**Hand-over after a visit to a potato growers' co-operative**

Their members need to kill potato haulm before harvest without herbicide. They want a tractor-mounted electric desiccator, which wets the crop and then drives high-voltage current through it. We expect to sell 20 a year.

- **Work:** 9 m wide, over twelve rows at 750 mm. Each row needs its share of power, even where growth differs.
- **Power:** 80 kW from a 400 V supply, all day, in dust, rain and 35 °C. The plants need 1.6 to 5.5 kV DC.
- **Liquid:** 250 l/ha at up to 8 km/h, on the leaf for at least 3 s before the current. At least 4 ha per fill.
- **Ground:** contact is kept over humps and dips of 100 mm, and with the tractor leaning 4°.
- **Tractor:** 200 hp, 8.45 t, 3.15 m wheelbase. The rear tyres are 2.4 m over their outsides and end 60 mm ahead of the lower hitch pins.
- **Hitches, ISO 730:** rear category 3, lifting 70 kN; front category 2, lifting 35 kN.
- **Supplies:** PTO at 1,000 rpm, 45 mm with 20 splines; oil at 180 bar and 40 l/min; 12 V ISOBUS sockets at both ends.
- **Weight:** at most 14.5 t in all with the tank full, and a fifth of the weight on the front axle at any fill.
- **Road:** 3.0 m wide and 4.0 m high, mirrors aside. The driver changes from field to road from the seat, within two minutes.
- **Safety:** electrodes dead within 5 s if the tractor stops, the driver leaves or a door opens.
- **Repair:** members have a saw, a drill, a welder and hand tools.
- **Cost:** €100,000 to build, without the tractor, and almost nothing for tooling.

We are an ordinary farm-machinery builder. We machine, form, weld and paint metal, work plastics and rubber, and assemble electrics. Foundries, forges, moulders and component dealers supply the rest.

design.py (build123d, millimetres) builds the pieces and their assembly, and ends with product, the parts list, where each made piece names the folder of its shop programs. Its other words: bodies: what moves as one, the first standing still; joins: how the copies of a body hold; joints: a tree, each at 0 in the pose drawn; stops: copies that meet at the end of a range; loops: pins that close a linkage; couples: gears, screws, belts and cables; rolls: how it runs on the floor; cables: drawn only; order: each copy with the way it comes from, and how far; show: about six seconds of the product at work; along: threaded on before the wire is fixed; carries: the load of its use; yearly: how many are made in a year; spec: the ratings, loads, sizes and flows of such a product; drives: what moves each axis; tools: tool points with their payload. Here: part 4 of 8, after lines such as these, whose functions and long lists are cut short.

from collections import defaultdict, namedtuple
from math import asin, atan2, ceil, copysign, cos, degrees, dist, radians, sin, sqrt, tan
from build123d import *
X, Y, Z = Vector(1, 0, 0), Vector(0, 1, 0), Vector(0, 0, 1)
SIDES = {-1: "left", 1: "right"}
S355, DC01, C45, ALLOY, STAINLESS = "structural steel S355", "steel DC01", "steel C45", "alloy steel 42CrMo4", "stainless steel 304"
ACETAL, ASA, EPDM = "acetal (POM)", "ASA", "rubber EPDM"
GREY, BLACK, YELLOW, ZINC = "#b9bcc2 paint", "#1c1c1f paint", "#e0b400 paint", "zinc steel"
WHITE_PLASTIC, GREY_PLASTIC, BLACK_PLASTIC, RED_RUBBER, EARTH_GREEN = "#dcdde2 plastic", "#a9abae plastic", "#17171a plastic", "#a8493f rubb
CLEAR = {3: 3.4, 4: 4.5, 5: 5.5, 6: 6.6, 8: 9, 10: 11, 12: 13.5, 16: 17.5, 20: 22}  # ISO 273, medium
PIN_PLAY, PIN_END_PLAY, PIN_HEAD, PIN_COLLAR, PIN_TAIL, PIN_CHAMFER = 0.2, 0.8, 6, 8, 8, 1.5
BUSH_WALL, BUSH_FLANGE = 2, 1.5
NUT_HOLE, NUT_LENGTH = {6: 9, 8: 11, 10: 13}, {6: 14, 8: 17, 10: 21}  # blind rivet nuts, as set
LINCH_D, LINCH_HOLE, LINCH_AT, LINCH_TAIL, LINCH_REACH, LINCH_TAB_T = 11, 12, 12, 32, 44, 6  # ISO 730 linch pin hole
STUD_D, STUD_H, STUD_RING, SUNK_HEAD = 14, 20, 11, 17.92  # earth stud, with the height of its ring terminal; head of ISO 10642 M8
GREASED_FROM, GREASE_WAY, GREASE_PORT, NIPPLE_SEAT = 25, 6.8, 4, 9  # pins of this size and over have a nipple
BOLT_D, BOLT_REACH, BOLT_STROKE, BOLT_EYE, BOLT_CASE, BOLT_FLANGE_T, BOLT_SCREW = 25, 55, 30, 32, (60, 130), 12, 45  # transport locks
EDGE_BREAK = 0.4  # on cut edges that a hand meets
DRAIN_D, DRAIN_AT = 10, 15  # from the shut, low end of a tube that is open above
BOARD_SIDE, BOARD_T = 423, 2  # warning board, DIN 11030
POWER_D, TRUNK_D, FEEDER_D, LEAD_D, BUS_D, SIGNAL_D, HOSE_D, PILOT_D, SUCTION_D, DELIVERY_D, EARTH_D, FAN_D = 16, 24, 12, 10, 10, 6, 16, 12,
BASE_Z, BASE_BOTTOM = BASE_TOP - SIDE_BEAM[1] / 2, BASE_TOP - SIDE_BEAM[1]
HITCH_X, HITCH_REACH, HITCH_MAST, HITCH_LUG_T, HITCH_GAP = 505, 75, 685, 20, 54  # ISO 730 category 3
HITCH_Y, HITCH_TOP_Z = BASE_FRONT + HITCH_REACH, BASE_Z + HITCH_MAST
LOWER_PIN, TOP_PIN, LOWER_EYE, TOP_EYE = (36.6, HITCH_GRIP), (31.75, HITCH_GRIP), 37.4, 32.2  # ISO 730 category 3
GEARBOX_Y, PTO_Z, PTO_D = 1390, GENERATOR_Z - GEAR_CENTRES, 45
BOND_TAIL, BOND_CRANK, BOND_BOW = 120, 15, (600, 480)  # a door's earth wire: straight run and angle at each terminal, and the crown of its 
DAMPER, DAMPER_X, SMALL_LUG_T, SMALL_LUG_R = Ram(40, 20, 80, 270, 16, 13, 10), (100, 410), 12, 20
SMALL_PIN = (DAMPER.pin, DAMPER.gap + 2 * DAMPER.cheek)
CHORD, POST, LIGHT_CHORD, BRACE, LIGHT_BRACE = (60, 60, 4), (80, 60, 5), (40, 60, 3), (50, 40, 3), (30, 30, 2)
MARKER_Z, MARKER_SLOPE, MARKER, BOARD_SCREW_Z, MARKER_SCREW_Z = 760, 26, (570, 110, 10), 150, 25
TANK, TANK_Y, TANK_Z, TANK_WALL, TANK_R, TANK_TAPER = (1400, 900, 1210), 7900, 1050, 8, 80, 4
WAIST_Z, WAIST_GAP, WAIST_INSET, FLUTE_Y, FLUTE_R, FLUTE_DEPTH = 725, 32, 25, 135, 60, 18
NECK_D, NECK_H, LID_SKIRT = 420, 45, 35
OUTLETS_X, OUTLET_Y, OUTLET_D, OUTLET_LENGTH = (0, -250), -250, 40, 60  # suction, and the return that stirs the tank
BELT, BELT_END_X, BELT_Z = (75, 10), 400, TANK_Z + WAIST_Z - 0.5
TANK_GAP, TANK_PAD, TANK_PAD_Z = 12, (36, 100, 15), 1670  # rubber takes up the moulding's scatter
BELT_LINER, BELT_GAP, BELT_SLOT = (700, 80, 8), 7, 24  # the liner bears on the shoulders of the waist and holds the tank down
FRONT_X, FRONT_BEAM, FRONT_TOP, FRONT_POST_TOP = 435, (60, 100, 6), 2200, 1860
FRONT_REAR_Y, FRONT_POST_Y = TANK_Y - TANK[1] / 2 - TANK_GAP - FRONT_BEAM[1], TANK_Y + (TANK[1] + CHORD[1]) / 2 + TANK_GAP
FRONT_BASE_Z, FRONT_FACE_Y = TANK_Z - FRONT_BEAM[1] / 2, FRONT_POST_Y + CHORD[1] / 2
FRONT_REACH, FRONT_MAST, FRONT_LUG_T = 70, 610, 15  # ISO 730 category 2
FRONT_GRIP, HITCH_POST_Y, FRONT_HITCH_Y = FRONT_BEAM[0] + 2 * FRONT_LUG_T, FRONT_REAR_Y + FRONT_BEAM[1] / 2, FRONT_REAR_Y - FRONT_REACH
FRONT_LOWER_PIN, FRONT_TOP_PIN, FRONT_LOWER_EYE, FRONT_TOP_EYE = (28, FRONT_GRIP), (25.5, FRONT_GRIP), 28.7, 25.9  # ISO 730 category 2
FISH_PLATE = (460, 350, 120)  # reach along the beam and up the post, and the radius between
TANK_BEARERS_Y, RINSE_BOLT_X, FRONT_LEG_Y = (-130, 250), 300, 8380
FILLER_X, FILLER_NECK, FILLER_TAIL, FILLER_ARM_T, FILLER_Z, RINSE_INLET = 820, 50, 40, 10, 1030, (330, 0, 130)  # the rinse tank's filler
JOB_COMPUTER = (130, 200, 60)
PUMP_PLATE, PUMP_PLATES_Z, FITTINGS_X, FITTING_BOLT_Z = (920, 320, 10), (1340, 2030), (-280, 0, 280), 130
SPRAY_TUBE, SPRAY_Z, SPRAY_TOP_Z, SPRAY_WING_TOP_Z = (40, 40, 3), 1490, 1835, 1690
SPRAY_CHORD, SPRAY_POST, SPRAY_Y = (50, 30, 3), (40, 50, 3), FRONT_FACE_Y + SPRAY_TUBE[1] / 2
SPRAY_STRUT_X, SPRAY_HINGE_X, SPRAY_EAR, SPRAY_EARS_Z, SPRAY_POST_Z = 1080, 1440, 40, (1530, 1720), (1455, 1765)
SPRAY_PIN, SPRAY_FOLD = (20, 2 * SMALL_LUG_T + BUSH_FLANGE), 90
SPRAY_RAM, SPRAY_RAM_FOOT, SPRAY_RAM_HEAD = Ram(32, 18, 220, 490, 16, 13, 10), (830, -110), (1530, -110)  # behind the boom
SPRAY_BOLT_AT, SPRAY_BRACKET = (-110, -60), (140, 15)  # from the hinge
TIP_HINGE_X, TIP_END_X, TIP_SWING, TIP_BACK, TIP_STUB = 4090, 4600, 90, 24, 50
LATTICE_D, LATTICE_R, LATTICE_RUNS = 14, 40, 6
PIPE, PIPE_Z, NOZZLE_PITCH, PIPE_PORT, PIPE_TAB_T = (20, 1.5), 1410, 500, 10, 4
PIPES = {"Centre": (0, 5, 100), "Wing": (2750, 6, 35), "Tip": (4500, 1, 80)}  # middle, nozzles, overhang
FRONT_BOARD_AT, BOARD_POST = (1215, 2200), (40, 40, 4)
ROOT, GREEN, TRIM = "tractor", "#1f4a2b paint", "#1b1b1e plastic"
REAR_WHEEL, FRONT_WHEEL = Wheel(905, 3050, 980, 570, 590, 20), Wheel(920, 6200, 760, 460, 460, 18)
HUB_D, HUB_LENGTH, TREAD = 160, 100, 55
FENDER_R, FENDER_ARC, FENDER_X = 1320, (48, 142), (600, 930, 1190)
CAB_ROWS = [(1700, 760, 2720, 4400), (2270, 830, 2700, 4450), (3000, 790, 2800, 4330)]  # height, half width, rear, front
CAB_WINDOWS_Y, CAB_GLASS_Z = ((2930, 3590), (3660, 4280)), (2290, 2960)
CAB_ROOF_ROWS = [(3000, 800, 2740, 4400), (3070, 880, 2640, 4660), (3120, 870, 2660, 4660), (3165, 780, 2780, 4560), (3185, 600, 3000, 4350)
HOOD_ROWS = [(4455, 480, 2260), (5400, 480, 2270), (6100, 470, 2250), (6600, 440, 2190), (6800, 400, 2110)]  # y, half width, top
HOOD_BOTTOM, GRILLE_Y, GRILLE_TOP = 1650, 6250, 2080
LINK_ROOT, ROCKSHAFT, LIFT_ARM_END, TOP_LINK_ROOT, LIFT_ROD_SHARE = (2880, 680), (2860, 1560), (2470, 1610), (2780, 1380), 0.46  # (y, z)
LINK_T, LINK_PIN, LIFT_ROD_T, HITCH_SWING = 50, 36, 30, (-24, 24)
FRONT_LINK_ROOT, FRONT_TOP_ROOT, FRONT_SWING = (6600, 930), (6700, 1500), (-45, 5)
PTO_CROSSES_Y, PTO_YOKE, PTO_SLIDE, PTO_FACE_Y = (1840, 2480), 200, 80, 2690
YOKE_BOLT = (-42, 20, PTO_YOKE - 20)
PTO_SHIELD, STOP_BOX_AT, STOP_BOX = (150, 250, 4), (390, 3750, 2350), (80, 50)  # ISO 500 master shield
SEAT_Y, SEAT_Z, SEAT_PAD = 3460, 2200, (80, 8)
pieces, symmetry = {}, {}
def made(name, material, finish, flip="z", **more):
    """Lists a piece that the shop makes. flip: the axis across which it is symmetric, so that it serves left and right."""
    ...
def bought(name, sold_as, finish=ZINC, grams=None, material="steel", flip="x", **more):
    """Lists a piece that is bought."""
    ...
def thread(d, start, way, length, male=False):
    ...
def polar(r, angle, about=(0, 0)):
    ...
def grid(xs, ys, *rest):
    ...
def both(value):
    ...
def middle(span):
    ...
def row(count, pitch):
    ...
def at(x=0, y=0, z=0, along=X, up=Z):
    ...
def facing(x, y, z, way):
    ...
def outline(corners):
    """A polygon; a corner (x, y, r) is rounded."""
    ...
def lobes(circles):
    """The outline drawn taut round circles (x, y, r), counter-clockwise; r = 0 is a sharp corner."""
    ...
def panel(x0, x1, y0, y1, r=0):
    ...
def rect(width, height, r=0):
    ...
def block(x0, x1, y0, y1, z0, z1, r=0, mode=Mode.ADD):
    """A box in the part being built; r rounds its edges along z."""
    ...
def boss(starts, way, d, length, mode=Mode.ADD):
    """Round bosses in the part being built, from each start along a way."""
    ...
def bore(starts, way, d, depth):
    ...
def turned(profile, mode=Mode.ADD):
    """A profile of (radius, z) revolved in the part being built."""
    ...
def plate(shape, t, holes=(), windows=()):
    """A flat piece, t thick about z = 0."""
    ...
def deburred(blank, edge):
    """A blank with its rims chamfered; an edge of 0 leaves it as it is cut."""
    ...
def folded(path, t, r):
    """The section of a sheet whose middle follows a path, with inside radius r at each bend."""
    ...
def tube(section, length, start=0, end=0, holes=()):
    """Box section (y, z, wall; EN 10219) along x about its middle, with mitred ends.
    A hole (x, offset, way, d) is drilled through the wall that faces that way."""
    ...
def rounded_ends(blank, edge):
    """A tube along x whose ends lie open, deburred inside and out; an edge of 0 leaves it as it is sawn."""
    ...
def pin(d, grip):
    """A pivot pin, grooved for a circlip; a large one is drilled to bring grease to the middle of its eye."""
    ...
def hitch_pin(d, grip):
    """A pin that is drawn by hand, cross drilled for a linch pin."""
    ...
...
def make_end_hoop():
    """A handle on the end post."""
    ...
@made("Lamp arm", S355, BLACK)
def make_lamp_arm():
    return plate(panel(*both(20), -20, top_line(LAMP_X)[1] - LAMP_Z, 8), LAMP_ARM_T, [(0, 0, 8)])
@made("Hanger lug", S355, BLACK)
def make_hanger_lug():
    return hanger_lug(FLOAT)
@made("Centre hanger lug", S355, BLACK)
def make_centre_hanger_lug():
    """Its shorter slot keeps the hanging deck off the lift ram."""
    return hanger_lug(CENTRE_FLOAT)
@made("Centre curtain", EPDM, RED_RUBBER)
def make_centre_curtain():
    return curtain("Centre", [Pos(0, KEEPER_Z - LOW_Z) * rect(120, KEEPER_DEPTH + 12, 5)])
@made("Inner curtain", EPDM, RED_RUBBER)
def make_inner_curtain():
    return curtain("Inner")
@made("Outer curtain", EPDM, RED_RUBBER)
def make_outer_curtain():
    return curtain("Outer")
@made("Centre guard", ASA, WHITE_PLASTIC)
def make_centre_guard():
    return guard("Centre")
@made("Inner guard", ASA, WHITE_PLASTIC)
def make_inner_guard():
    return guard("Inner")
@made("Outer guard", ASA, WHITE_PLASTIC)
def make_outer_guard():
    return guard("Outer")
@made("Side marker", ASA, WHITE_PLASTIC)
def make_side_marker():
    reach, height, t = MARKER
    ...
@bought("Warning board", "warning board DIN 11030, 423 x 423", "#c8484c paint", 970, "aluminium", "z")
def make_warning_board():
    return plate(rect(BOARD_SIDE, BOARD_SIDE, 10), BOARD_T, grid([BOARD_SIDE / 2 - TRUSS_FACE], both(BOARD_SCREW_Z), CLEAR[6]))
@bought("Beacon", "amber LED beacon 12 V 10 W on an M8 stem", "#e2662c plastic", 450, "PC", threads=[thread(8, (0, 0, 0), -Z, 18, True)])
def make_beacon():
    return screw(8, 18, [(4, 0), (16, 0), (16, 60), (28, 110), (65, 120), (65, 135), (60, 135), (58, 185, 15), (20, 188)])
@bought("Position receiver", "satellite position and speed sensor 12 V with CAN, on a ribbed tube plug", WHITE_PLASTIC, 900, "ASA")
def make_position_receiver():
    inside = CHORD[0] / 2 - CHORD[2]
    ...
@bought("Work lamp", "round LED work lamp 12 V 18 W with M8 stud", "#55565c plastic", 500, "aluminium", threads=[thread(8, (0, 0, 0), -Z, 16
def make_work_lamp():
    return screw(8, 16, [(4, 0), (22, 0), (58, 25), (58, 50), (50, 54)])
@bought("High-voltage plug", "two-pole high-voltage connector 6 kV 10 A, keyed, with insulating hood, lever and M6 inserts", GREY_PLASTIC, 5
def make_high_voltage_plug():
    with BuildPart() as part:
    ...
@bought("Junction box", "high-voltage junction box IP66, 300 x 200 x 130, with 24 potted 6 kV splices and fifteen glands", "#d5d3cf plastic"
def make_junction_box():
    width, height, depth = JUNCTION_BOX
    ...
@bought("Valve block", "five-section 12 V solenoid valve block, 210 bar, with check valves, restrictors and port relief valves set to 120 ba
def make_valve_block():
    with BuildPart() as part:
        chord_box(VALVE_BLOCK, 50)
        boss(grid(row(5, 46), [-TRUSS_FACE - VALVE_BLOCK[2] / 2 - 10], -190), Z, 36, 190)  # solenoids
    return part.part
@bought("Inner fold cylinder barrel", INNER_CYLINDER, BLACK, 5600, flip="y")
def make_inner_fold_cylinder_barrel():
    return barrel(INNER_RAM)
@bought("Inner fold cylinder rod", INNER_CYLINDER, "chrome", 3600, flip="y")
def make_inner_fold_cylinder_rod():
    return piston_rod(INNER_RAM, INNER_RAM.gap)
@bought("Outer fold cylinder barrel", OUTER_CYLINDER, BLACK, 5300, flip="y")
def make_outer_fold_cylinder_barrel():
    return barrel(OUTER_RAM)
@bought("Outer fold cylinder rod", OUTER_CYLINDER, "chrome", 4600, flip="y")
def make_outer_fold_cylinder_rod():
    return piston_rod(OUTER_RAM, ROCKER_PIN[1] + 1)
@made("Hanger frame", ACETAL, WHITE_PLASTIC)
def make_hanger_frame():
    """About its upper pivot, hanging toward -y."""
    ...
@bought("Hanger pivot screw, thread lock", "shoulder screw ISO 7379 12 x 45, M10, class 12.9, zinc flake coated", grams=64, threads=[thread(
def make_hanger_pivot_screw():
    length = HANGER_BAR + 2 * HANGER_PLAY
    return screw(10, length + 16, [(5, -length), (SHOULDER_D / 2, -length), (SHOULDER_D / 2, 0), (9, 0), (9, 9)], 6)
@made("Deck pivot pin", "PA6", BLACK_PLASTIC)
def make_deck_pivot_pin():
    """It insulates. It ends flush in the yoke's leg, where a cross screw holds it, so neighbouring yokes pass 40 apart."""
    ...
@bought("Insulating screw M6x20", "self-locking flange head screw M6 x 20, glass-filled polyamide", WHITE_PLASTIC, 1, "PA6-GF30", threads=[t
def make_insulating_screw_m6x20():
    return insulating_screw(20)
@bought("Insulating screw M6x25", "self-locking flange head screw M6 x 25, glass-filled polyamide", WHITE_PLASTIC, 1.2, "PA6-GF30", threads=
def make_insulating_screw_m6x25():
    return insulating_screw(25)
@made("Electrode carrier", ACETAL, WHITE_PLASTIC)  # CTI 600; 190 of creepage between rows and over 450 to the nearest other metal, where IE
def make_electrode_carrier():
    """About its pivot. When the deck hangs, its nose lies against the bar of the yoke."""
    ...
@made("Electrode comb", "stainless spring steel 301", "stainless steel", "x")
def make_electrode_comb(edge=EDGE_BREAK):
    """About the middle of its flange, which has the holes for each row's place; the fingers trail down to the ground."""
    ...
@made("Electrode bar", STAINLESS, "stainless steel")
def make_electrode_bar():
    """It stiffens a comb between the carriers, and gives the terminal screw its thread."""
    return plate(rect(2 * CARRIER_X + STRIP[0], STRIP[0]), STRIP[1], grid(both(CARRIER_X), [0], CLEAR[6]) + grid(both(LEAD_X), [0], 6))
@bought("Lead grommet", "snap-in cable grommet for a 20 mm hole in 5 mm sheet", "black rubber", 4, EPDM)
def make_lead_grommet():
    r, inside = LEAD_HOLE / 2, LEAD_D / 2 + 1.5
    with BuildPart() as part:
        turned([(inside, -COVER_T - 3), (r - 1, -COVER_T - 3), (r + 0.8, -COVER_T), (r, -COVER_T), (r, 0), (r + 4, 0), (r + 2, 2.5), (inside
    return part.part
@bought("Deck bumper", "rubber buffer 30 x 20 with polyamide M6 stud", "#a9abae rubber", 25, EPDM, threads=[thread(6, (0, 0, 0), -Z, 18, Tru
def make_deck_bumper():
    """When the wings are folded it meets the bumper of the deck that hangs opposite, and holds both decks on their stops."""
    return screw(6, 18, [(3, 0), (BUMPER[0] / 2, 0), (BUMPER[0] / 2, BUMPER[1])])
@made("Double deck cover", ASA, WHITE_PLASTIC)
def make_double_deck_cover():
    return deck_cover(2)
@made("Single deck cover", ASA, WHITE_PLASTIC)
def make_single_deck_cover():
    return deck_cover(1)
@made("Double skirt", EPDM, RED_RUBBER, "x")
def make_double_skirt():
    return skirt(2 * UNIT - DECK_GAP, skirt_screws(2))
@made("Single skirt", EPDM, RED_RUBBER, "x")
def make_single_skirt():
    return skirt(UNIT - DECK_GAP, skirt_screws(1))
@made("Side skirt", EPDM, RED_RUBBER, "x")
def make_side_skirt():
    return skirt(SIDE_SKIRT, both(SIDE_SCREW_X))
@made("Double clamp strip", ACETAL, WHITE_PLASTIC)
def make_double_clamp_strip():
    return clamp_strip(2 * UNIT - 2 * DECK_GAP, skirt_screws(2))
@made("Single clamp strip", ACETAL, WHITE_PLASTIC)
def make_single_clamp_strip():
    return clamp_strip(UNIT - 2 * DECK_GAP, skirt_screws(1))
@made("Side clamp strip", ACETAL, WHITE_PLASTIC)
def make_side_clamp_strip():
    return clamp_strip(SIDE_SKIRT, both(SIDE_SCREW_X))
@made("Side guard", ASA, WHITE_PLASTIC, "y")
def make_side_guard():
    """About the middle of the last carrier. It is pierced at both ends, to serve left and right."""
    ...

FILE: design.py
# ---------------------------------------------------------------- Front sprayer
def tank_body(inset, neck_top):
    """The tank's outer shape, or with inset the room inside it."""
    (width, depth, height), r = TANK, TANK_R - inset
    shoulder, taper = WAIST_Z - WAIST_GAP / 2, tan(radians(TANK_TAPER))
    with BuildPart() as upper:
        block(*both(width / 2 - inset), *both(depth / 2 - inset), shoulder + WAIST_GAP + inset, height - inset)
        fillet(upper.edges(), r)
    with BuildPart() as lower:
        slim = 2 * inset * (1 + taper) - 2 * TANK_R * taper + 1
        extrude(Pos(0, 0, shoulder - inset) * rect(width - slim, depth - slim), -(shoulder - 2 * inset), taper=TANK_TAPER)
        fillet(lower.edges(), r)
    with BuildPart() as part:
        block(*both(width / 2 - WAIST_INSET - inset), *both(depth / 2 - WAIST_INSET - inset), WAIST_Z - TANK_R, WAIST_Z + TANK_R, r - WAIST_INSET)
        add([upper.part, lower.part])
        boss([(0, 0, WAIST_Z)], Z, NECK_D - 2 * inset, neck_top - WAIST_Z)
        for hand in SIDES:
            starts = grid([hand * (width / 2 + FLUTE_R - FLUTE_DEPTH)], both(FLUTE_Y), WAIST_Z)
            for way in (Z, Vector(-hand * taper, 0, -1).normalized()):
                with Locations(*[at(*start, Y, way) for start in starts]):
                    Cylinder(FLUTE_R + inset, height, align=(Align.CENTER, Align.CENTER, Align.MIN), mode=Mode.SUBTRACT)
    return part.part


@bought("Front tank", "sprayer tank 1300 l, rotationally moulded polyethylene", "#e3bd12 plastic", 55000, "HDPE")
def make_front_tank():
    with BuildPart() as part:
        add(tank_body(0, TANK[2] + NECK_H))
        add(tank_body(TANK_WALL, TANK[2] + 2 * NECK_H), mode=Mode.SUBTRACT)
        bore(grid(OUTLETS_X, [OUTLET_Y], 0), Z, OUTLET_D, TANK_WALL)
    return part.part


@bought("Tank lid", "vented tank lid 420 with clamp band", BLACK_PLASTIC, 1800, "PP")
def make_tank_lid():
    r = NECK_D / 2
    with BuildPart() as part:
        turned([(0, 0), (r, 0), (r, -LID_SKIRT), (r + 18, -LID_SKIRT), (r + 18, 14, 8), (50, 22), (50, 36, 5), (0, 36)])
    return part.part


@bought("Tank outlet", "weld-in hose tail 38, polyethylene", BLACK_PLASTIC, 70, "HDPE")
def make_tank_outlet():
    r = OUTLET_D / 2
    with BuildPart() as part:
        turned([(15, -TANK_WALL), (r, -TANK_WALL), (r, 0), (38, 0), (38, 8), (19, 8), (19, OUTLET_LENGTH), (15, OUTLET_LENGTH)])
    return part.part


@bought("Suction valve", "three-way ball valve 38 with 12 V actuator and clamp nut", BLACK_PLASTIC, 1300, "PP", "y")
def make_suction_valve():
    """It lets the pump draw from the tank or from the rinse tank, or shuts both."""
    with BuildPart() as part:
        turned([(19, -30), (30, -30), (30, 0), (40, 0), (40, 70), (19, 70), (19, 90), (15, 90), (15, 0), (19, 0)])
        boss([(-30, 0, 35)], -X, HOSE_D, 40)
        block(30, 130, *both(35), 0, 70, 8)
    return part.part


@made("Tank belt", S355, ZINC)
def make_tank_belt(edge=EDGE_BREAK):
    width, t = BELT
    side, back, ahead = TANK[0] / 2 - WAIST_INSET + BELT_GAP + t / 2, FRONT_REAR_Y - TANK_Y - t / 2, FRONT_FACE_Y - TANK_Y + t / 2
    with BuildPart() as part:
        extrude(folded([(BELT_END_X, back), (side, back), (side, ahead), (BELT_END_X, ahead)], t, 2.5 * t), width / 2, both=True)
        with BuildSketch(Plane.XZ):
            with Locations((FRONT_X, 0)):
                SlotCenterToCenter(BELT_SLOT, CLEAR[10])
        extrude(amount=TANK[1], both=True, mode=Mode.SUBTRACT)
    return deburred(part.part, edge)


@made("Belt liner", EPDM, "black rubber")
def make_belt_liner():
    return plate(rect(*BELT_LINER[:2], 5), BELT_LINER[2])


@made("Tank pad", EPDM, "black rubber")
def make_tank_pad():
    return plate(rect(*TANK_PAD[:2], 5), TANK_PAD[2])


@made("Front hitch post", S355, GREY, "y")
def make_front_hitch_post(edge=EDGE_BREAK):
    bottom = TANK_Z - FRONT_BEAM[1]
    return rounded_ends(tube(FRONT_BEAM, FRONT_TOP - bottom, holes=[(BELT_Z - middle((bottom, FRONT_TOP)), 0, -Z, NUT_HOLE[10])]), edge)


@made("Front base beam", S355, GREY)
def make_front_base_beam(edge=EDGE_BREAK):
    return rounded_ends(tube(FRONT_BEAM, TANK[1] + 2 * TANK_GAP + CHORD[1]), edge)


def post_drains(length):
    """The holes through both sides of a post, above its foot."""
    return [(DRAIN_AT - length / 2, 0, way, DRAIN_D) for way in both(Y)]


@made("Front post", S355, GREY, "y")
def make_front_post(edge=EDGE_BREAK):
    length = FRONT_POST_TOP - TANK_Z
    return rounded_ends(tube(CHORD, length, holes=[(BELT_Z - middle((TANK_Z, FRONT_POST_TOP)), 0, Z, NUT_HOLE[10]), *post_drains(length)]), edge)


@made("Tank bearer", S355, GREY)
def make_tank_bearer():
    return tube(CHORD, 2 * FRONT_X - FRONT_BEAM[0], holes=[(x, 0, -Z, NUT_HOLE[10]) for x in both(RINSE_BOLT_X)])


@made("Front cross beam", S355, GREY)
def make_front_cross_beam():
    return tube(FRONT_BEAM, 2 * FRONT_X - FRONT_BEAM[0])


@made("Front lower lug", S355, GREY)
def make_front_lower_lug(edge=EDGE_BREAK):
    """It runs on as a fish plate, up the side of the post and along that of the base beam, and carries the tank's moment round the corner."""
    (reach, rise, r), half, post = FISH_PLATE, FRONT_BEAM[1] / 2 - 2 * FRONT_BEAM[2], FRONT_REACH + FRONT_BEAM[1] / 2
    shape = outline([(-half, -half, half - 2), (reach / 2, -half), (reach, -15, 10), (reach, 15, 10), (post + half + r + 20, half), (post + half, half, r),
                     (post + half, half + r + 20), (post + 15, rise, 10), (post - 15, rise, 10), (post - half, rise / 2), (post - half, half, 15), (-half, half, half - 2)])
    return deburred(plate(shape, FRONT_LUG_T, [(0, 0, FRONT_LOWER_EYE)]), edge)


@made("Front top lug", S355, GREY)
def make_front_top_lug():
    return plate(lobes([(0, 0, 38), (FRONT_REACH, -28, 0), (FRONT_REACH, 28, 0)]), FRONT_LUG_T, [(0, 0, FRONT_TOP_EYE)])


@made("Front lower pin", ALLOY, ZINC, "y")
def make_front_lower_pin():
    return hitch_pin(*FRONT_LOWER_PIN)


@made("Front top pin", ALLOY, ZINC, "y")
def make_front_top_pin():
    return hitch_pin(*FRONT_TOP_PIN)


@made("Pump plate", S355, GREY)
def make_pump_plate(edge=EDGE_BREAK):
    return deburred(plate(rect(*PUMP_PLATE[:2], 10), PUMP_PLATE[2], grid(FITTINGS_X, both(FITTING_BOLT_Z), 10)), edge)


def fitting_foot(span=FITTING_BOLT_Z):
    block(*both(25), *both(span + 15), 0, 12, 10)
    bore(grid([0], both(span), 0), Z, CLEAR[10], 12)


@bought("Diaphragm pump", "three-diaphragm pump 70 l/min 20 bar with hydraulic motor and suction filter", "#5a2420 paint", 17000, "aluminium")
def make_diaphragm_pump():
    with BuildPart() as part:
        fitting_foot()
        turned([(0, 0), (70, 0), (70, 150), (42, 150), (42, 260), (0, 260)])
        for angle in (0, 120, 240):
            with Locations(at(0, 0, 85, Z, Vector(polar(1, angle)))):
                Cylinder(52, 110, align=(Align.CENTER, Align.CENTER, Align.MIN))
        block(-150, 0, *both(20), 60, 110)
        boss([(-150, 50, 85)], -Y, 100, 220)  # suction filter
    return part.part


@bought("Section valves", "five 12 V section valves with pressure filter, regulator and flow meter", "#33211f plastic", 6500, "PP")
def make_section_valves():
    with BuildPart() as part:
        fitting_foot()
        block(*both(25), -60, 0, 0, 70)
        boss([(-210, -30, 80)], X, 60, 440)
        for x in row(5, 70):
            block(x - 60, x, -30, 110, 40, 125, 8)
            boss([(x - 30, -30, 80)], -Y, 24, 80)
        boss([(190, 20, 80)], -Y, 90, 200)  # pressure filter
    return part.part


@bought("Front valve block", "three-section 12 V solenoid valve block, 210 bar, shut without current", "#4a4b50 paint", 9000)
def make_front_valve_block():
    with BuildPart() as part:
        fitting_foot()
        block(*both(60), *both(85), 0, 90, 6)
        boss(grid([-120], row(3, 50), 50), X, 36, 240)  # solenoids
    return part.part


@bought("Hand-wash tank", "hand-wash tank 15 l with tap", WHITE_PLASTIC, 1500, "HDPE")
def make_hand_wash_tank():
    with BuildPart() as part:
        fitting_foot()
        block(*both(170), *both(110), 0, 210, 35)
        boss([(0, 0, 130)], Y, 70, 135)
    return part.part


@bought("Rinse tank", "flat rinse tank 60 l with lugs, hose tail 38 and float vent", WHITE_PLASTIC, 5000, "HDPE")
def make_rinse_tank():
    half = (TANK_BEARERS_Y[1] - TANK_BEARERS_Y[0]) / 2
    with BuildPart() as part:
        block(*both(RINSE_BOLT_X + 25), *both(half + 40), 0, 12, 30)
        block(*both(RINSE_BOLT_X - 25), *both(half + 40), 0, 260, 60)
        boss([RINSE_INLET], -X, SUCTION_D, 80)
        boss([(0, 0, 0)], -Z, 30, 25)  # vent
        bore(grid(both(RINSE_BOLT_X), both(half), 0), Z, 13, 12)
    return part.part


@made("Filler arm", S355, GREY)
def make_filler_arm(edge=EDGE_BREAK):
    """It holds the rinse tank's filler out beside the main tank, under the open sky."""
    root = FRONT_X + FRONT_BEAM[0] / 2 - FILLER_X
    return deburred(plate(lobes([(0, 0, FILLER_NECK - 5), (root, 60, 0), (root, -60, 0)]), FILLER_ARM_T, [(0, 0, FILLER_NECK + 0.2)]), edge)


@bought("Rinse filler", "filler neck 80 with cap, strainer, clamp nut and hose tail 38", BLACK_PLASTIC, 220, "PP")
def make_rinse_filler():
    """Drawn with its cap on and without its nut."""
    neck, tail = FILLER_NECK / 2, SUCTION_D / 2
    with BuildPart() as part:
        turned([(0, 70), (36, 70), (36, 20), (15, 0), (15, -FILLER_TAIL), (tail, -FILLER_TAIL), (tail, -20), (neck, -20), (neck, 0), (40, 0), (40, 55), (45, 55), (45, 78, 5), (0, 78)])
    return part.part


@bought("Sprayer controller", "ISOBUS sprayer job computer 12 V, IP67, with 24 outputs of 4 A, separate valve supply and eight sensor inputs", "aluminium", 1500, "aluminium")
def make_sprayer_controller():
    width, height, depth = JOB_COMPUTER
    with BuildPart() as part:
        fitting_foot()
        block(*both(width / 2), *both(height / 2), 0, depth, 8)
    return part.part


SPRAY_CENTRE_END, SPRAY_ROOT_X = SPRAY_HINGE_X - SPRAY_EAR, SPRAY_HINGE_X + SPRAY_EAR + SPRAY_POST[0] / 2
SPRAY_WING = (SPRAY_ROOT_X + SPRAY_POST[0] / 2, TIP_HINGE_X - TIP_BACK)


@made("Spray centre chord", S355, GREY)
def make_spray_centre_chord(edge=EDGE_BREAK):
    return rounded_ends(tube(SPRAY_TUBE, 2 * SPRAY_CENTRE_END), edge)


@made("Spray centre post", S355, GREY)
def make_spray_centre_post(edge=EDGE_BREAK):
    return rounded_ends(tube(SPRAY_TUBE, SPRAY_TOP_Z - SPRAY_Z - SPRAY_TUBE[0]), edge)


@made("Board post", S355, GREY, "y")
def make_board_post(edge=EDGE_BREAK):
    bottom, top = SPRAY_TOP_Z + SPRAY_TUBE[0] / 2, FRONT_BOARD_AT[1] + BOARD_SCREW_Z + 30
    holes = [(FRONT_BOARD_AT[1] + z - middle((bottom, top)), 0, -Z, NUT_HOLE[6]) for z in both(BOARD_SCREW_Z)]
    return rounded_ends(tube(BOARD_POST, top - bottom, holes=[*holes, (bottom + 75 - middle((bottom, top)), 0, Z, NUT_HOLE[8]), *post_drains(top - bottom)]), edge)


@bought("Front warning board", "warning board DIN 11030, 423 x 423, holes on its middle line", "#c8484c paint", 970, "aluminium")
def make_front_warning_board():
    return plate(rect(BOARD_SIDE, BOARD_SIDE, 10), BOARD_T, grid([0], both(BOARD_SCREW_Z), CLEAR[6]))


def spray_ear(hole):
    return plate(lobes([(0, 0, 24), (SPRAY_EAR, -18, 0), (SPRAY_EAR, 18, 0)]), SMALL_LUG_T, [(0, 0, hole)])


@made("Spray centre ear", S355, GREY)
def make_spray_centre_ear():
    return spray_ear(SPRAY_PIN[0])


@made("Spray wing ear", S355, GREY)
def make_spray_wing_ear():
    return spray_ear(SPRAY_PIN[0] + 2 * BUSH_WALL)


@bought("Spray bush", "flanged bronze bush 20 x 24 x 12", "bronze", 20, "bronze")
def make_spray_bush():
    return bush(SPRAY_PIN[0], SMALL_LUG_T)


@made("Spray hinge pin", C45, ZINC, "y")
def make_spray_hinge_pin():
    return pin(*SPRAY_PIN)


@made("Spray cylinder lug", S355, GREY)
def make_spray_cylinder_lug():
    return small_lug(-SPRAY_RAM_FOOT[1] - SPRAY_TUBE[1] / 2, 70)


@made("Spray lever", S355, GREY)
def make_spray_lever():
    """It turns inward as the wing folds, which keeps the sprayer under 3 m wide."""
    x, y = SPRAY_WING[0] + 15 - SPRAY_RAM_HEAD[0], -SPRAY_CHORD[0] / 2 - SPRAY_RAM_HEAD[1]
    return plate(lobes([(0, 0, SMALL_LUG_R), (x + 150, y, 0), (x, y, 0)]), SMALL_LUG_T, [(0, 0, SMALL_PIN[0])])


@made("Spray root post", S355, GREY)
def make_spray_root_post(edge=EDGE_BREAK):
    return rounded_ends(tube(SPRAY_POST, SPRAY_POST_Z[1] - SPRAY_POST_Z[0]), edge)


@made("Spray lock lug", S355, GREY)
def make_spray_lock_lug():
    """About the hinge. It caps the root post, and its eye swings under the locking bolt as the wing folds."""
    eye, x, half = (-SPRAY_BOLT_AT[1], SPRAY_BOLT_AT[0]), SPRAY_ROOT_X - SPRAY_HINGE_X, SPRAY_POST[0] / 2
    return plate(lobes([(*eye, BOLT_EYE), *grid((x + half, x - half), [SPRAY_POST[1] / 2], 4)]), SMALL_LUG_T, [(*eye, BOLT_EYE)])


@made("Spray lock bracket", S355, GREY)
def make_spray_lock_bracket():
    (length, t), root = SPRAY_BRACKET, -SPRAY_BOLT_AT[1] - SPRAY_TUBE[1] / 2
    return plate(outline([(-length / 2, -root, 15), (length / 2, -root, 15), (length / 2, root), (-length / 2, root)]), t, bolt_seat())


@made("Spray wing chord", S355, GREY)
def make_spray_wing_chord():
    return tube(SPRAY_CHORD, SPRAY_WING[1] - SPRAY_WING[0])


LATTICE_SLOPE = 22
LATTICE_RISE = SPRAY_WING_TOP_Z - SPRAY_Z - SPRAY_CHORD[1] - LATTICE_D + 2 * LATTICE_R * (1 / cos(radians(LATTICE_SLOPE)) - 1)


def lattice_path():
    """A zigzag whose bends touch the chords; both ends stop short of the top one."""
    corners = [Vector(x, (-1) ** k * LATTICE_RISE / 2) for k, x in enumerate(row(LATTICE_RUNS + 1, LATTICE_RISE / tan(radians(LATTICE_SLOPE))))]
    first, last = [end + (inner - end).normalized() * 8 for end, inner in (corners[:2], corners[:-3:-1])]
    with BuildLine() as path:
        FilletPolyline(first, *corners[1:-1], last, radius=LATTICE_R)
    return path.wire()


@made("Spray lattice", "mild steel S235", GREY)
def make_spray_lattice():
    path = lattice_path()
    with BuildPart() as part:
        with BuildSketch(Plane(path @ 0, z_dir=path % 0)):
            Circle(LATTICE_D / 2)
        sweep(path=path)
    return part.part


@made("Spray tip tube", S355, GREY)
def make_spray_tip_tube(edge=EDGE_BREAK):
    return rounded_ends(tube(LIGHT_BRACE, TIP_END_X - TIP_HINGE_X - TIP_STUB), edge)


BREAKAWAY = "weld-on breakaway torque hinge with spring and detent cam"


@bought("Breakaway hinge body", BREAKAWAY, GREY, 2200, flip="y")
def make_breakaway_hinge_body():
    height = SPRAY_WING_TOP_Z - SPRAY_Z
    with BuildPart() as part:
        block(-TIP_BACK, -15.1, *both(40), -40, height + 25)
        for z in (-40, 120):
            block(-TIP_BACK, 16, *both(16), z, z + 10)
        turned([(0, -40), (8, -40), (8, 130), (15, 130), (15, 300), (6, 330), (0, 330)])
    return part.part


@bought("Breakaway hinge swivel", BREAKAWAY, GREY, 800, flip="y")
def make_breakaway_hinge_swivel():
    with BuildPart() as part:
        boss([(0, 0, -30)], Z, 29, 149.8)
        block(0, TIP_STUB, *both(15), *both(15))
        bore([(0, 0, -30)], Z, 16.1, 150)
    return part.part


SPRAY_CYLINDER = "hydraulic cylinder 32/18 x 220, 180 bar, with check valves, cross-line relief valve set to 120 bar, and stroke encoder"


@bought("Spray cylinder barrel", SPRAY_CYLINDER, BLACK, 2300, flip="y")
def make_spray_cylinder_barrel():
    return barrel(SPRAY_RAM)


@bought("Spray cylinder rod", SPRAY_CYLINDER, "chrome", 1200, flip="y")
def make_spray_cylinder_rod():
    return piston_rod(SPRAY_RAM, SPRAY_RAM.gap)


def pipe_half(part):
    _, count, overhang = PIPES[part]
    return (count - 1) * NOZZLE_PITCH / 2 + overhang


def nozzle_pipe(part):
    d, t = PIPE
    with BuildPart() as pipe:
        with BuildSketch(Plane.YZ):
            Circle(d / 2)
            Circle(d / 2 - t, mode=Mode.SUBTRACT)
        extrude(amount=pipe_half(part), both=True)
        bore(grid(row(PIPES[part][1], NOZZLE_PITCH), [0], 0), -Z, PIPE_PORT, d)
    return pipe.part


@made("Centre nozzle pipe", STAINLESS, "stainless steel", "y")
def make_centre_nozzle_pipe():
    return nozzle_pipe("Centre")


@made("Wing nozzle pipe", STAINLESS, "stainless steel", "y")
def make_wing_nozzle_pipe():
    return nozzle_pipe("Wing")


@made("Tip nozzle pipe", STAINLESS, "stainless steel", "y")
def make_tip_nozzle_pipe():
    return nozzle_pipe("Tip")


def pipe_tab(chord):
    top = SPRAY_Z - chord[0] / 2 - PIPE_Z
    return plate(lobes([(0, 0, 18), (13, top, 0), (-13, top, 0)]), PIPE_TAB_T, [(0, 0, PIPE[0] + 0.4)])


@made("Centre pipe tab", STAINLESS, "stainless steel")
def make_centre_pipe_tab():
    return pipe_tab(SPRAY_TUBE)


@made("Wing pipe tab", STAINLESS, "stainless steel")
def make_wing_pipe_tab():
    return pipe_tab(LIGHT_BRACE)


NOZZLE = "anti-drip nozzle body for 20 mm pipe, with spigot and O-ring, screwed pipe clamp, and 110 degree fan tip"
NOZZLE_SCREWS = grid([0], both(21))


def nozzle_saddle(way):
    """Half of a nozzle's clamp, above or below the pipe."""
    boss([(-13, 0, 0)], X, 32, 26)
    block(*both(13), *both(27), *sorted((0, 8 * way)))
    block(*both(13), *both(27), *sorted((way, -PIPE[0] * way)), mode=Mode.SUBTRACT)
    bore([(-13, 0, 0)], X, PIPE[0], 26)


@bought("Nozzle", NOZZLE, BLACK_PLASTIC, 60, "PP", threads=[thread(4, (*spot, -1), -Z, 7) for spot in NOZZLE_SCREWS])
def make_nozzle():
    with BuildPart() as part:
        nozzle_saddle(-1)
        turned([(0, -90), (8, -90), (14, -82), (14, -66), (10, -66), (10, -11), (PIPE_PORT / 2 - 0.1, -11), (PIPE_PORT / 2 - 0.1, -6), (0, -6)])
        boss([(0, 0, -40)], Y, 18, 38)
        bore([(0, 0, 0)], -Z, 3, 90)
        bore([(*spot, 0) for spot in NOZZLE_SCREWS], -Z, 4, 8)
    return part.part


@bought("Nozzle clamp", NOZZLE, BLACK_PLASTIC, 12, "PP", threads=[thread(4, (*spot, 1), -Z, 9, True) for spot in NOZZLE_SCREWS])
def make_nozzle_clamp():
    """Drawn as one with its two captive screws."""
    with BuildPart() as part:
        nozzle_saddle(1)
        add([Pos(*spot, 8) * button_screw(4, 16) for spot in NOZZLE_SCREWS])
    return part.part


def pipe_fitting(*tail):
    r = PIPE[0] / 2
    with BuildPart() as part:
        turned([(r, 0), (r, -16), (r + 4, -16), (r + 4, 6), *tail])
    return part.part


@bought("Pipe inlet", "compression fitting 20 with clamp nut and hose tail", BLACK_PLASTIC, 25, "PP")
def make_pipe_inlet():
    return pipe_fitting((7, 6), (7, 18), (5, 18), (5, 0))


@bought("Pipe end", "compression end cap 20 with clamp nut", BLACK_PLASTIC, 20, "PP")
def make_pipe_end():
    return pipe_fitting((0, 6), (0, 0))


# ---------------------------------------------------------------- Tractor and drive shaft
def tractor_part(name, finish, kg, material="steel", flip="x"):
    return bought(name, "tractor with 200 hp diesel motor, both hitches, hitch cylinder with encoder and 1000 rpm power take-off", finish, 1000 * kg, material, flip)


def cabin(rows, r, inset=0, ruled=True, mode=Mode.ADD):
    loft([Pos(0, 0, z) * panel(*both(half - inset), back + inset, ahead - inset, r - inset) for z, half, back, ahead in rows], ruled=ruled, mode=mode)


def side_bar(circles, x0, x1, mode=Mode.ADD):
    """A bar round circles (y, z, r), between two places across the tractor."""
    extrude(Plane.YZ.offset(min(x0, x1)) * lobes(circles), abs(x1 - x0), dir=X, mode=mode)


def clear_fenders():
    for way in both(X):
        bore([(way.X * FENDER_X[0], REAR_WHEEL.y, REAR_WHEEL.r)], way, 2 * FENDER_R + 2, FENDER_X[0])


LINK_END, FRONT_LINK_END, FRONT_TOP_END = (HITCH_Y, BASE_Z), (FRONT_HITCH_Y, FRONT_BASE_Z), (FRONT_HITCH_Y, FRONT_BASE_Z + FRONT_MAST)
LIFT_ROD_FOOT = tuple(a + (b - a) * LIFT_ROD_SHARE for a, b in zip(LINK_ROOT, LINK_END))
LINK_INSIDE, FRONT_LINK_T = HITCH_X - LINK_T / 2, FRONT_BEAM[0] - 4
ARM_OUTSIDE = LINK_INSIDE - LIFT_ROD_T - 0.4


@tractor_part("Tractor chassis", "#17201a paint", 5775, "cast iron")
def make_tractor_chassis():
    with BuildPart() as part:
        block(*both(280), PTO_FACE_Y, 4400, 600, CAB_ROWS[0][0], 40)
        block(*both(380), 4300, 6750, 850, HOOD_BOTTOM, 80)
        block(*both(160), 5950, 6450, 620, 900)
        for hand in SIDES:
            block(*sorted((hand * 250, hand * 860)), 4150, 5250, 560, 1560, 140)  # fuel tanks
            for z in (560, 850, 1140):
                block(*sorted((hand * 800, hand * 1010)), 4300, 4700, z, z + 30, 30)  # steps
            for x in (LINK_INSIDE - 20.2, LINK_INSIDE + LINK_T + 0.2):
                boss([(hand * x, *LINK_ROOT)], X * hand, 2 * LINK_PIN, 20)
            for wheel in (REAR_WHEEL, FRONT_WHEEL):
                boss([(0, wheel.y, wheel.r)], X * hand, HUB_D + 80, wheel.x - 0.2)
                boss([(0, wheel.y, wheel.r)], X * hand, HUB_D - 0.1, wheel.x + HUB_LENGTH + 1)
                boss([(hand * (wheel.x + HUB_LENGTH + 0.2), wheel.y, wheel.r)], X * hand, HUB_D + 20, 20)
        boss([(-HITCH_X - LINK_T / 2 - 1, *LINK_ROOT)], X, LINK_PIN - 0.1, 2 * HITCH_X + LINK_T + 2)
        for (y, z), t in ((TOP_LINK_ROOT, LINK_T), (FRONT_TOP_ROOT, FRONT_LINK_T)):
            block(*both(t / 2 + 0.2), y - 90, y + 50, z - 110, z + 130, mode=Mode.SUBTRACT)
            boss([(-t, y, z)], X, LINK_PIN - 0.1, 2 * t)
        bore([(-HITCH_X, *pivot) for pivot in (ROCKSHAFT, FRONT_LINK_ROOT)], X, 90, 2 * HITCH_X)
        bore([(0, PTO_FACE_Y, PTO_Z)], Y, 55, 100)
        bore([(0, PTO_FACE_Y + 79.8, PTO_Z)], Y, 80, 20.4)
    return part.part


def hood_body():
    loft([Plane.XZ.offset(-y) * outline([(-half, HOOD_BOTTOM), (half, HOOD_BOTTOM), (half, top, 170), (-half, top, 170)]) for y, half, top in HOOD_ROWS])


def grille_room(mode):
    extrude(Plane.YZ * outline([(GRILLE_Y + 120, 1500), (7000, 1500), (7000, GRILLE_TOP - 90), (GRILLE_Y, GRILLE_TOP)]), 600, both=True, mode=mode)


@tractor_part("Tractor hood", GREEN, 60, "PC")
def make_tractor_hood():
    with BuildPart() as part:
        hood_body()
        grille_room(Mode.SUBTRACT)
        for y, x in grid((5560, 5690, 5820), (-520, 455)):
            side_bar([(y + 90, 1800, 40), (y, 2060, 40)], x, x + 65, Mode.SUBTRACT)
    return part.part


@tractor_part("Tractor grille", TRIM, 15, "PC")
def make_tractor_grille():
    with BuildPart() as part:
        hood_body()
        grille_room(Mode.INTERSECT)
    return part.part


@tractor_part("Tractor cab", TRIM, 520)
def make_tractor_cab():
    floor, roof = CAB_ROWS[0][0], CAB_ROWS[-1][0]
    with BuildPart() as part:
        cabin(CAB_ROWS, 180)
        cabin(CAB_ROWS, 180, 30, mode=Mode.SUBTRACT)
        block(*both(FENDER_X[0]), 2730, 4390, floor, floor + 20)
        for (y0, y1), sill in zip(CAB_WINDOWS_Y, (FENDER_R + REAR_WHEEL.r + 40, CAB_GLASS_Z[0])):
            block(*both(900), y0, y1, sill, CAB_GLASS_Z[1], mode=Mode.SUBTRACT)
        block(*both(690), 2600, 4600, CAB_GLASS_Z[0] + 40, CAB_GLASS_Z[1], mode=Mode.SUBTRACT)
        clear_fenders()
        block(*both(250), 3150, 3650, floor, SEAT_Z, 80)  # seat
        side_bar([(3200, SEAT_Z, 70), (3100, 2750, 50)], *both(240))
        side_bar([(4250, floor + 80, 75), (4020, 2450, 40)], *both(60))  # steering column and wheel
        boss([(0, 4020, 2450)], Vector(0, -0.4, 1).normalized(), 380, 35)
        block(330, 450, 3400, 3950, floor, 2350, 30)  # armrest with the implement terminal
        block(300, 560, 3900, 3940, 2340, 2600, 10)
        for hand in SIDES:
            block(*sorted((hand * 740, hand * 1610)), 4250, 4280, roof - 40, roof - 5)  # mirrors
            block(*sorted((hand * 1585, hand * 1610)), 4250, 4280, 2850, roof - 5)
            block(*sorted((hand * 1480, hand * 1680)), 4210, 4300, 2500, 2900, 40)
        boss([(-1000, 4265, roof - 40)], Z, 24, 320)
    return part.part


@tractor_part("Tractor glazing", "clear", 90, "glass")
def make_tractor_glazing():
    with BuildPart() as part:
        cabin(CAB_ROWS[1:], 180, 30.2)
        cabin(CAB_ROWS[1:], 180, 36, mode=Mode.SUBTRACT)
        clear_fenders()
    return part.part


@tractor_part("Tractor roof", "#1c3a26 paint", 70, "PC")
def make_tractor_roof():
    with BuildPart() as part:
        cabin(CAB_ROOF_ROWS, 260)
    return part.part


@tractor_part("Tractor beacon", "#f0b020 plastic", 1, "PC")
def make_tractor_beacon():
    with BuildPart() as part:
        turned([(0, 0), (62, 0), (58, 150, 45), (0, 150)])
    return part.part


@tractor_part("Tractor exhaust", TRIM, 35)
def make_tractor_exhaust():
    with BuildPart() as part:
        turned([(0, 0), (110, 0), (110, 850), (55, 950), (55, 1560), (0, 1560)])
    return part.part


def fender(section):
    """A section (radius, x) turned about the rear axle, which is z."""
    sweep_angle = FENDER_ARC[1] - FENDER_ARC[0]
    with BuildPart() as part:
        revolve(Rot(0, 0, -sweep_angle / 2) * (Plane.XZ * outline(section)), Axis.Z, sweep_angle)
    return part.part


@tractor_part("Tractor fender", GREEN, 20, "PC", "y")
def make_tractor_fender():
    (x0, x1, _), r = FENDER_X, FENDER_R
    return fender([(r - 600, x0), (r, x0), (r, x1 - 90, 150), (r - 35, x1), (r - 60, x1), (r - 60, x0 + 6), (r - 600, x0 + 6)])


@tractor_part("Tractor fender flare", "#2a2a2e plastic", 8, "PP", "y")
def make_tractor_fender_flare():
    (_, x1, x2), r = FENDER_X, FENDER_R
    return fender([(r - 35, x1), (r - 80, x2, 40), (r - 150, x2), (r - 150, x2 - 15), (r - 100, x2 - 15), (r - 60, x1)])


@tractor_part("Tractor tail lamp", "#e8502c plastic", 1, "PC", "y")
def make_tractor_tail_lamp():
    with BuildPart() as part:
        extrude(rect(220, 170, 70), 75, dir=Z)
        fillet(part.edges().group_by(Axis.Z)[-1], 50)
    return part.part


def tyre(wheel):
    half, crown = wheel.width / 2, wheel.r - TREAD
    with BuildPart() as part:
        turned([(wheel.rim, 50 - half), (wheel.rim + 110, -half, 100), (crown, -half, 110), (crown, half, 110), (wheel.rim + 110, half, 100), (wheel.rim, half - 50)])
        bars = []
        for k in range(2 * wheel.lugs):
            hand = (-1) ** k
            bar = outline([(-140, -20 * hand), (-85, -20 * hand), (140, (half - 12) * hand), (75, (half - 12) * hand)])
            bars.append(Rot(0, 0, 180 * k / wheel.lugs) * extrude(Plane.YZ.offset(crown - 95) * bar, 95 + TREAD, dir=X, mode=Mode.PRIVATE))
        add(bars)
        Cylinder(wheel.r - 0.1, wheel.width + 2, mode=Mode.INTERSECT)
    return part.part

def rim(wheel):
    half, r, hub = wheel.width / 2 - 45, wheel.rim, HUB_D / 2
    with BuildPart() as part:
        turned([(hub, 0), (r - 25, 0), (r - 25, -half), (r, -half), (r, half), (r - 20, half), (r - 45, half - 50), (r - 70, 30, 20), (200, 30, 30), (170, HUB_LENGTH), (hub, HUB_LENGTH)])
        boss([(*polar(135, angle), HUB_LENGTH) for angle in range(0, 360, 45)], Z, 30, 20)
    return part.part


@tractor_part("Rear tyre", "#2b292b rubber", 330, "rubber NR")
def make_rear_tyre():
    return tyre(REAR_WHEEL)


@tractor_part("Front tyre", "#2b292b rubber", 170, "rubber NR")
def make_front_tyre():
    return tyre(FRONT_WHEEL)


@tractor_part("Rear rim", YELLOW, 170)
def make_rear_rim():
    return rim(REAR_WHEEL)


@tractor_part("Front rim", YELLOW, 90)
def make_front_rim():
    return rim(FRONT_WHEEL)


def stud(hand, x, spot):
    """A headed pivot for a lift rod, from x on toward one hand."""
    boss([(x, *spot)], X * hand, LINK_PIN - 0.1, LIFT_ROD_T + 1)
    boss([(x + hand * (LIFT_ROD_T + 0.4), *spot)], X * hand, LINK_PIN + 16, 8)


def from_pivot(pivot, toward, x=0):
    """Lays a link along the tractor, from one pivot (y, z) toward another."""
    return at(x, *pivot, Vector(0, *toward) - Vector(0, *pivot), X)


@tractor_part("Tractor lower link", TRIM, 32, flip="y")
def make_tractor_lower_link():
    length = dist(LINK_ROOT, LINK_END)
    with BuildPart() as part:
        add(plate(lobes([(0, 0, 45), (length, 0, 45)]), LINK_T, [(0, 0, LINK_PIN), (length, 0, LOWER_EYE)]))
        boss([(length * LIFT_ROD_SHARE, 0, -LINK_T / 2)], -Z, LINK_PIN - 0.1, LIFT_ROD_T + 1)
        boss([(length * LIFT_ROD_SHARE, 0, -LINK_T / 2 - LIFT_ROD_T - 0.4)], -Z, LINK_PIN + 16, 8)
    return part.part


@tractor_part("Tractor lift rod", TRIM, 12)
def make_tractor_lift_rod():
    ends = (0, dist(LIFT_ARM_END, LIFT_ROD_FOOT))
    return plate(lobes(grid(ends, [0], 34)), LIFT_ROD_T, grid(ends, [0], LINK_PIN))


@tractor_part("Tractor rockshaft", TRIM, 70)
def make_tractor_rockshaft():
    end = (LIFT_ARM_END[0] - ROCKSHAFT[0], LIFT_ARM_END[1] - ROCKSHAFT[1])
    with BuildPart() as part:
        for hand in SIDES:
            boss([(0, 0, 0)], X * hand, 89.9, ARM_OUTSIDE)
            boss([(hand * 280.2, 0, 0)], X * hand, 110, ARM_OUTSIDE - 300)
            side_bar([(0, 0, 70), (*end, 40)], hand * (ARM_OUTSIDE - LINK_T), hand * ARM_OUTSIDE)
            stud(hand, hand * ARM_OUTSIDE, end)
    return part.part


@tractor_part("Tractor top link", TRIM, 18)
def make_tractor_top_link():
    length = dist(TOP_LINK_ROOT, (HITCH_Y, HITCH_TOP_Z))
    return plate(lobes(grid((0, length), [0], 38)), LINK_T, [(0, 0, LINK_PIN), (length, 0, TOP_EYE)])


@tractor_part("Tractor front links", TRIM, 110)
def make_tractor_front_links():
    end = (FRONT_LINK_END[0] - FRONT_LINK_ROOT[0], FRONT_LINK_END[1] - FRONT_LINK_ROOT[1])
    with BuildPart() as part:
        for hand in SIDES:
            boss([(0, 0, 0)], X * hand, 89.9, FRONT_X)
            boss([(hand * 380.2, 0, 0)], X * hand, 110, 40)
            side_bar([(0, 0, 70), (*end, 45)], *[hand * FRONT_X + x for x in both(FRONT_LINK_T / 2)])
        bore([(-HITCH_X, *end)], X, FRONT_LOWER_EYE, 2 * HITCH_X)
    return part.part


@tractor_part("Tractor front top link", TRIM, 15)
def make_tractor_front_top_link():
    length = dist(FRONT_TOP_ROOT, FRONT_TOP_END)
    return plate(lobes(grid((0, length), [0], 35)), FRONT_LINK_T, [(0, 0, LINK_PIN), (length, 0, FRONT_TOP_EYE)])


@tractor_part("Tractor master shield", TRIM, 6)
def make_tractor_master_shield():
    half, length, t = PTO_SHIELD
    with BuildPart() as part:
        extrude(folded([(-half, -100), (-half, half), (half, half), (half, -100)], t, 30), length, dir=Z)
    return part.part


@tractor_part("Tractor PTO stub", "steel", 4)
def make_tractor_pto_stub():
    with BuildPart() as part:
        turned([(0, -100), (39, -100), (39, -80), (27.45, -80), (27.45, 5), (0, 5)])
        pto_stub(5, Z)
    return part.part


DRIVE_SHAFT = "guarded telescopic PTO shaft, 1100 N m, with two universal joints, friction clutch, freewheel and guard chains"


def cardan_fork():
    """A fork about its cross, with its eyes on x and its root toward +z."""
    for x in (-56, 40):
        extrude(Plane.YZ.offset(x) * lobes([(0, 0, 20), (20, 70, 0), (-20, 70, 0)]), 16, dir=X)
    block(*both(56), *both(20), 62, 80)
    bore([(-56, 0, 0)], X, 24, 112)


@bought("PTO yoke", DRIVE_SHAFT, "blackened steel", 4000, threads=[thread(10, (YOKE_BOLT[0], -1.5, YOKE_BOLT[2]), -Y, YOKE_BOLT[1] - 1.5)])
def make_pto_yoke():
    with BuildPart() as part:
        cardan_fork()
        boss([(0, 0, 70)], Z, 72, PTO_YOKE - 70)
        block(YOKE_BOLT[0] - 12, 0, *both(YOKE_BOLT[1]), YOKE_BOLT[2] - 20, PTO_YOKE)
        block(-PTO_YOKE, 0, *both(1.5), PTO_YOKE - 85.2, PTO_YOKE, mode=Mode.SUBTRACT)
        bore([YOKE_BOLT], -Y, CLEAR[10], YOKE_BOLT[1])
        bore([YOKE_BOLT], -Y, 10, 2 * YOKE_BOLT[1])
        bore([(0, 0, PTO_YOKE)], -Z, PTO_D, 85.2)
        block(PTO_D / 2 - 4, PTO_D / 2, *both(15), PTO_YOKE - 86, PTO_YOKE)
    return part.part


@bought("PTO cross", DRIVE_SHAFT, "steel", 700)
def make_pto_cross():
    with BuildPart() as part:
        for way in (X, Y):
            boss([way * -55], way, 23.9, 110)
        block(*both(39.8), *both(14), *both(14))
        block(*both(14), *both(39.8), *both(14))
    return part.part


def shaft_half(guard_r):
    """A fork with its ribbed bell and guard tube; the guard is drawn as one with the shaft."""
    end = PTO_CROSSES_Y[1] - PTO_CROSSES_Y[0] - 130 - PTO_SLIDE
    cardan_fork()
    ribs = [(88 + 7 * (k % 2), -25 + 14 * k) for k in range(8)]
    turned([(0, 80), (84, 80), (84, -25), *ribs, (guard_r, 125), (guard_r, end), (guard_r - 3, end), (guard_r - 3, 130), (0, 130)])
    return end


@bought("PTO shaft outer half", DRIVE_SHAFT, "#e0c000 plastic", 6500)
def make_pto_shaft_outer_half():
    with BuildPart() as part:
        end = shaft_half(50)
        block(*both(26), *both(26), 130, end, 6)
        block(*both(20), *both(20), 130, end, 3, Mode.SUBTRACT)
    return part.part


@bought("PTO shaft inner half", DRIVE_SHAFT, "#e0c000 plastic", 6500)
def make_pto_shaft_inner_half():
    with BuildPart() as part:
        block(*both(19.95), *both(19.95), 130, shaft_half(45), 3)
    return part.part


# ---------------------------------------------------------------- Putting it together
M6_SHORT, M6, M10, M10_LONG = "Screw M6x12, nylon patch", "Screw M6x20, nylon patch", "Bolt M10x25, thread lock", "Bolt M10x40, nylon patch"
M6_WASHER, M6_WASHER_LONG, M16 = "Washer screw M6x20, nylon patch", "Washer screw M6x25, nylon patch", "Bolt M16x40, thread lock"
M6_INSULATING, M6_INSULATING_LONG = "Insulating screw M6x20", "Insulating screw M6x25"
places, bodies = defaultdict(list), defaultdict(list, {ROOT: []})
joins, joints, stops, loops, couples, drives, cables = [], [], [], [], [], [], []


def copies(name, piece):
    return [place * piece for place in places[name]]


def numbers(vector):
    return [round(v, 4) + 0 for v in vector]


def linch_tab(size, place):
    """Where the tab stands that keeps a hitch pin (d, grip) from turning."""
    return place * at(LINCH_REACH - (size[0] + LINCH_TAB_T) / 2, 0, -size[1] / 2 - LINCH_AT, Z, X)

class Group:
    """Pieces that are put together aside. Everything is stated for the right side; side = -1 mirrors it."""

    def __init__(self, name, body, side=1, steps=None):
        self.name, self.body, self.side, self.steps = name, body, side, [] if steps is None else steps

    def sides(self):
        return [Group(self.name, self.body, side, self.steps) for side in SIDES]

    def point(self, p):
        p = Vector(p)
        return numbers((self.side * p.X, p.Y, p.Z))

    def add(self, piece, place, body=None, **joined):
        """Lists a copy, and its joins: weld=[copies], press=[copy]."""
        if self.side < 0:
            plane, flip = Plane(place), symmetry[piece]
            along, up = plane.x_dir * (-1 if flip == "x" else 1), plane.z_dir * (-1 if flip == "z" else 1)
            place = at(*self.point(plane.origin), Vector(self.point(along)), Vector(self.point(up)))
        places[piece].append(place)
        copy = f"{piece}-{len(places[piece])}"
        bodies[body or self.body].append(copy)
        joins.extend([copy, other, how] for how, others in joined.items() for other in others)
        return copy

    def step(self, names, way, travel):
        self.steps.append({"put": names, "from": self.point(way), "travel": travel})

    def put(self, piece, place, way=Z, travel=150, **more):
        copy = self.add(piece, place, **more)
        self.step([copy], way, travel)
        return copy

    def screws(self, piece, spots, travel=30, **more):
        """Copies that go in along their own axis, all the same way."""
        names = [self.add(piece, spot, **more) for spot in spots]
        self.step(names, Plane(spots[0]).z_dir, travel)
        return names

    def pin(self, piece, size, place, **more):
        """A headed pin (d, grip) through lugs that lie about a place, its circlip and its grease nipple."""
        d, grip = size
        copy, = self.screws(piece, [place * Pos(0, 0, grip / 2)], grip + PIN_TAIL + 5, **more)
        self.screws(f"Circlip {d}", [place * facing(0, 0, -grip / 2 - PIN_END_PLAY - 0.05, -Z)], 15, snap=[copy], **more)
        if d >= GREASED_FROM:
            self.screws("Grease nipple", [place * Pos(0, 0, grip / 2 + PIN_HEAD)], 15, **more)
        return copy

    def locking_bolt(self, name, on, seat, after):
        """A transport lock on its seat, drawn back; it is shot once the joints in after have brought its eye in line."""
        pair = [self.add("Locking bolt case", seat, on), self.add("Locking bolt", seat, name)]
        self.step(pair, Plane(seat).z_dir, BOLT_REACH + 15)
        self.screws(M10, [seat * Pos(x, 0, BOLT_FLANGE_T) for x in both(BOLT_SCREW)], body=on)
        self.slide(name, on, name, (seat * Pos(0, 0, BOLT_GUIDE / 2)).position, -Plane(seat).z_dir, (0, BOLT_STROKE), after=after)
        drive(name, pair, 400, 500, 15)

    def hitch_pin(self, piece, size, place, body):
        """A hitch pin, and the linch pin that goes through it and the tab beside it."""
        copy, = self.screws(piece, [place * Pos(0, 0, size[1] / 2)], size[1] + LINCH_TAIL + 5, body=body)
        linch = self.add("Linch pin", linch_tab(size, place) * at((LINCH_HOLE - LINCH_D) / 2, 0, LINCH_TAB_T / 2, -X), body, snap=[copy])
        self.thread_in([linch], Z * 110, X * 300)

    def rivet_nuts(self, d, spots, wall):
        """Gives a thin wall a full length of thread."""
        self.screws(f"Rivet nut M{d}", spots, crimp=[wall])

    def earth_stud(self, place, host):
        """Gives the way from a little above the stud's tip to the tip."""
        self.screws("Earth stud", [place], weld=[host])
        return [(place * Pos(0, 0, STUD_H + rise)).position for rise in (45, 0)]

    def hinge_stud(self, place, host, way):
        """An earth stud beside a hinge, with its cranked ring terminal turned along the axis; gives the way to the terminal."""
        self.earth_stud(place, host)
        ring, (run, rise) = (place * Pos(0, 0, STUD_RING)).position + way * STUD_D / 2, polar(BOND_TAIL, BOND_CRANK)
        return [ring + way * run + Plane(place).z_dir * rise, ring]

    def aside(self, group):
        self.steps.append({"group": group.name, "steps": group.steps})
        return ["@" + group.name]

    def take(self, group, way, travel):
        self.step(self.aside(group), way, travel)

    def thread_in(self, names, *moves, **more):
        """A way in of several moves, listed from the place outward."""
        self.steps.append({"put": names, "path": [self.point(move) for move in moves], **more})

    def hinge(self, name, on, moves, where, axis, span=None, **more):
        joints.append({"name": name, "type": "hinge", "on": on, "moves": moves, "at": self.point(where), "axis": self.point(axis * self.side), **({"range": list(span)} if span else {}), **more})

    def slide(self, name, on, moves, where, axis, span, **more):
        joints.append({"name": name, "type": "slide", "on": on, "moves": moves, "at": self.point(where), "axis": self.point(axis), "range": numbers(span), **more})

    def loop(self, first, second, where, axis):
        loops.append({"between": [first, second], "at": self.point(where), "axis": self.point(axis)})

    def cylinder(self, piece, name, ram, on, foot, moves, head, axis, way):
        """A cylinder from a pin on one body to a pin on another: its barrel and rod, their joints and the loop."""
        foot, head = Vector(foot), Vector(head)
        along, out = (head - foot).normalized(), (head - foot).length - ram.closed
        pair = [self.add(f"{piece} {part}", at(*end, along, axis), f"{name} {part}") for part, end in (("barrel", foot), ("rod", head))]
        self.step(pair, way, 150)
        self.hinge(f"{name} swing", on, f"{name} barrel", foot, axis)
        self.slide(f"{name} stroke", f"{name} barrel", f"{name} rod", foot + along * ports(ram)[1], along, (-out, ram.stroke - out))
        self.loop(f"{name} rod", moves, head, axis)
        return pair

    def cable(self, d, *way, finish="black rubber", bend=4):
        """A cable or hose through corners that are rounded to so many diameters; a name among them is the body that carries the next ones."""
        body, corners = self.body, []
        for item in way:
            if isinstance(item, str):
                body = item
            else:
                corners.append((body, Vector(item)))
        runs = [b - a for (_, a), (_, b) in zip(corners, corners[1:])]
        room = [run.length * (0.9 if k in (0, len(runs) - 1) else 0.48) for k, run in enumerate(runs)]
        through = [(*corners[0], runs[0])]
        for k, (body, corner) in enumerate(corners[1:-1]):
            before, after = runs[k], runs[k + 1]
            reach = min(max(bend * d * tan(radians(before.get_angle(after) / 2)), d), *room[k:k + 2])
            through += [(body, corner - before.normalized() * reach, before), (body, corner + after.normalized() * reach, after)]
        through.append((*corners[-1], runs[-1]))
        cables.append({"d": d, "finish": finish, "through": [[body, self.point(spot), self.point(run.normalized())] for body, spot, run in through]})

    def earth(self, start, first, end, second, *via, **more):
        """A green and yellow wire between studs on two bodies."""
        self.cable(EARTH_D, first, *reversed(start), *via, second, *end, finish=EARTH_GREEN, **more)


def stop(joint, value, first, second):
    stops.append({"joint": joint, "at": value, "between": [first, second]})


def drive(joint, by, rated, peak, speed, brake=True):
    drives.append({"joint": joint, "by": by, "rated": rated, "peak": peak, "speed": speed, "brake": brake})
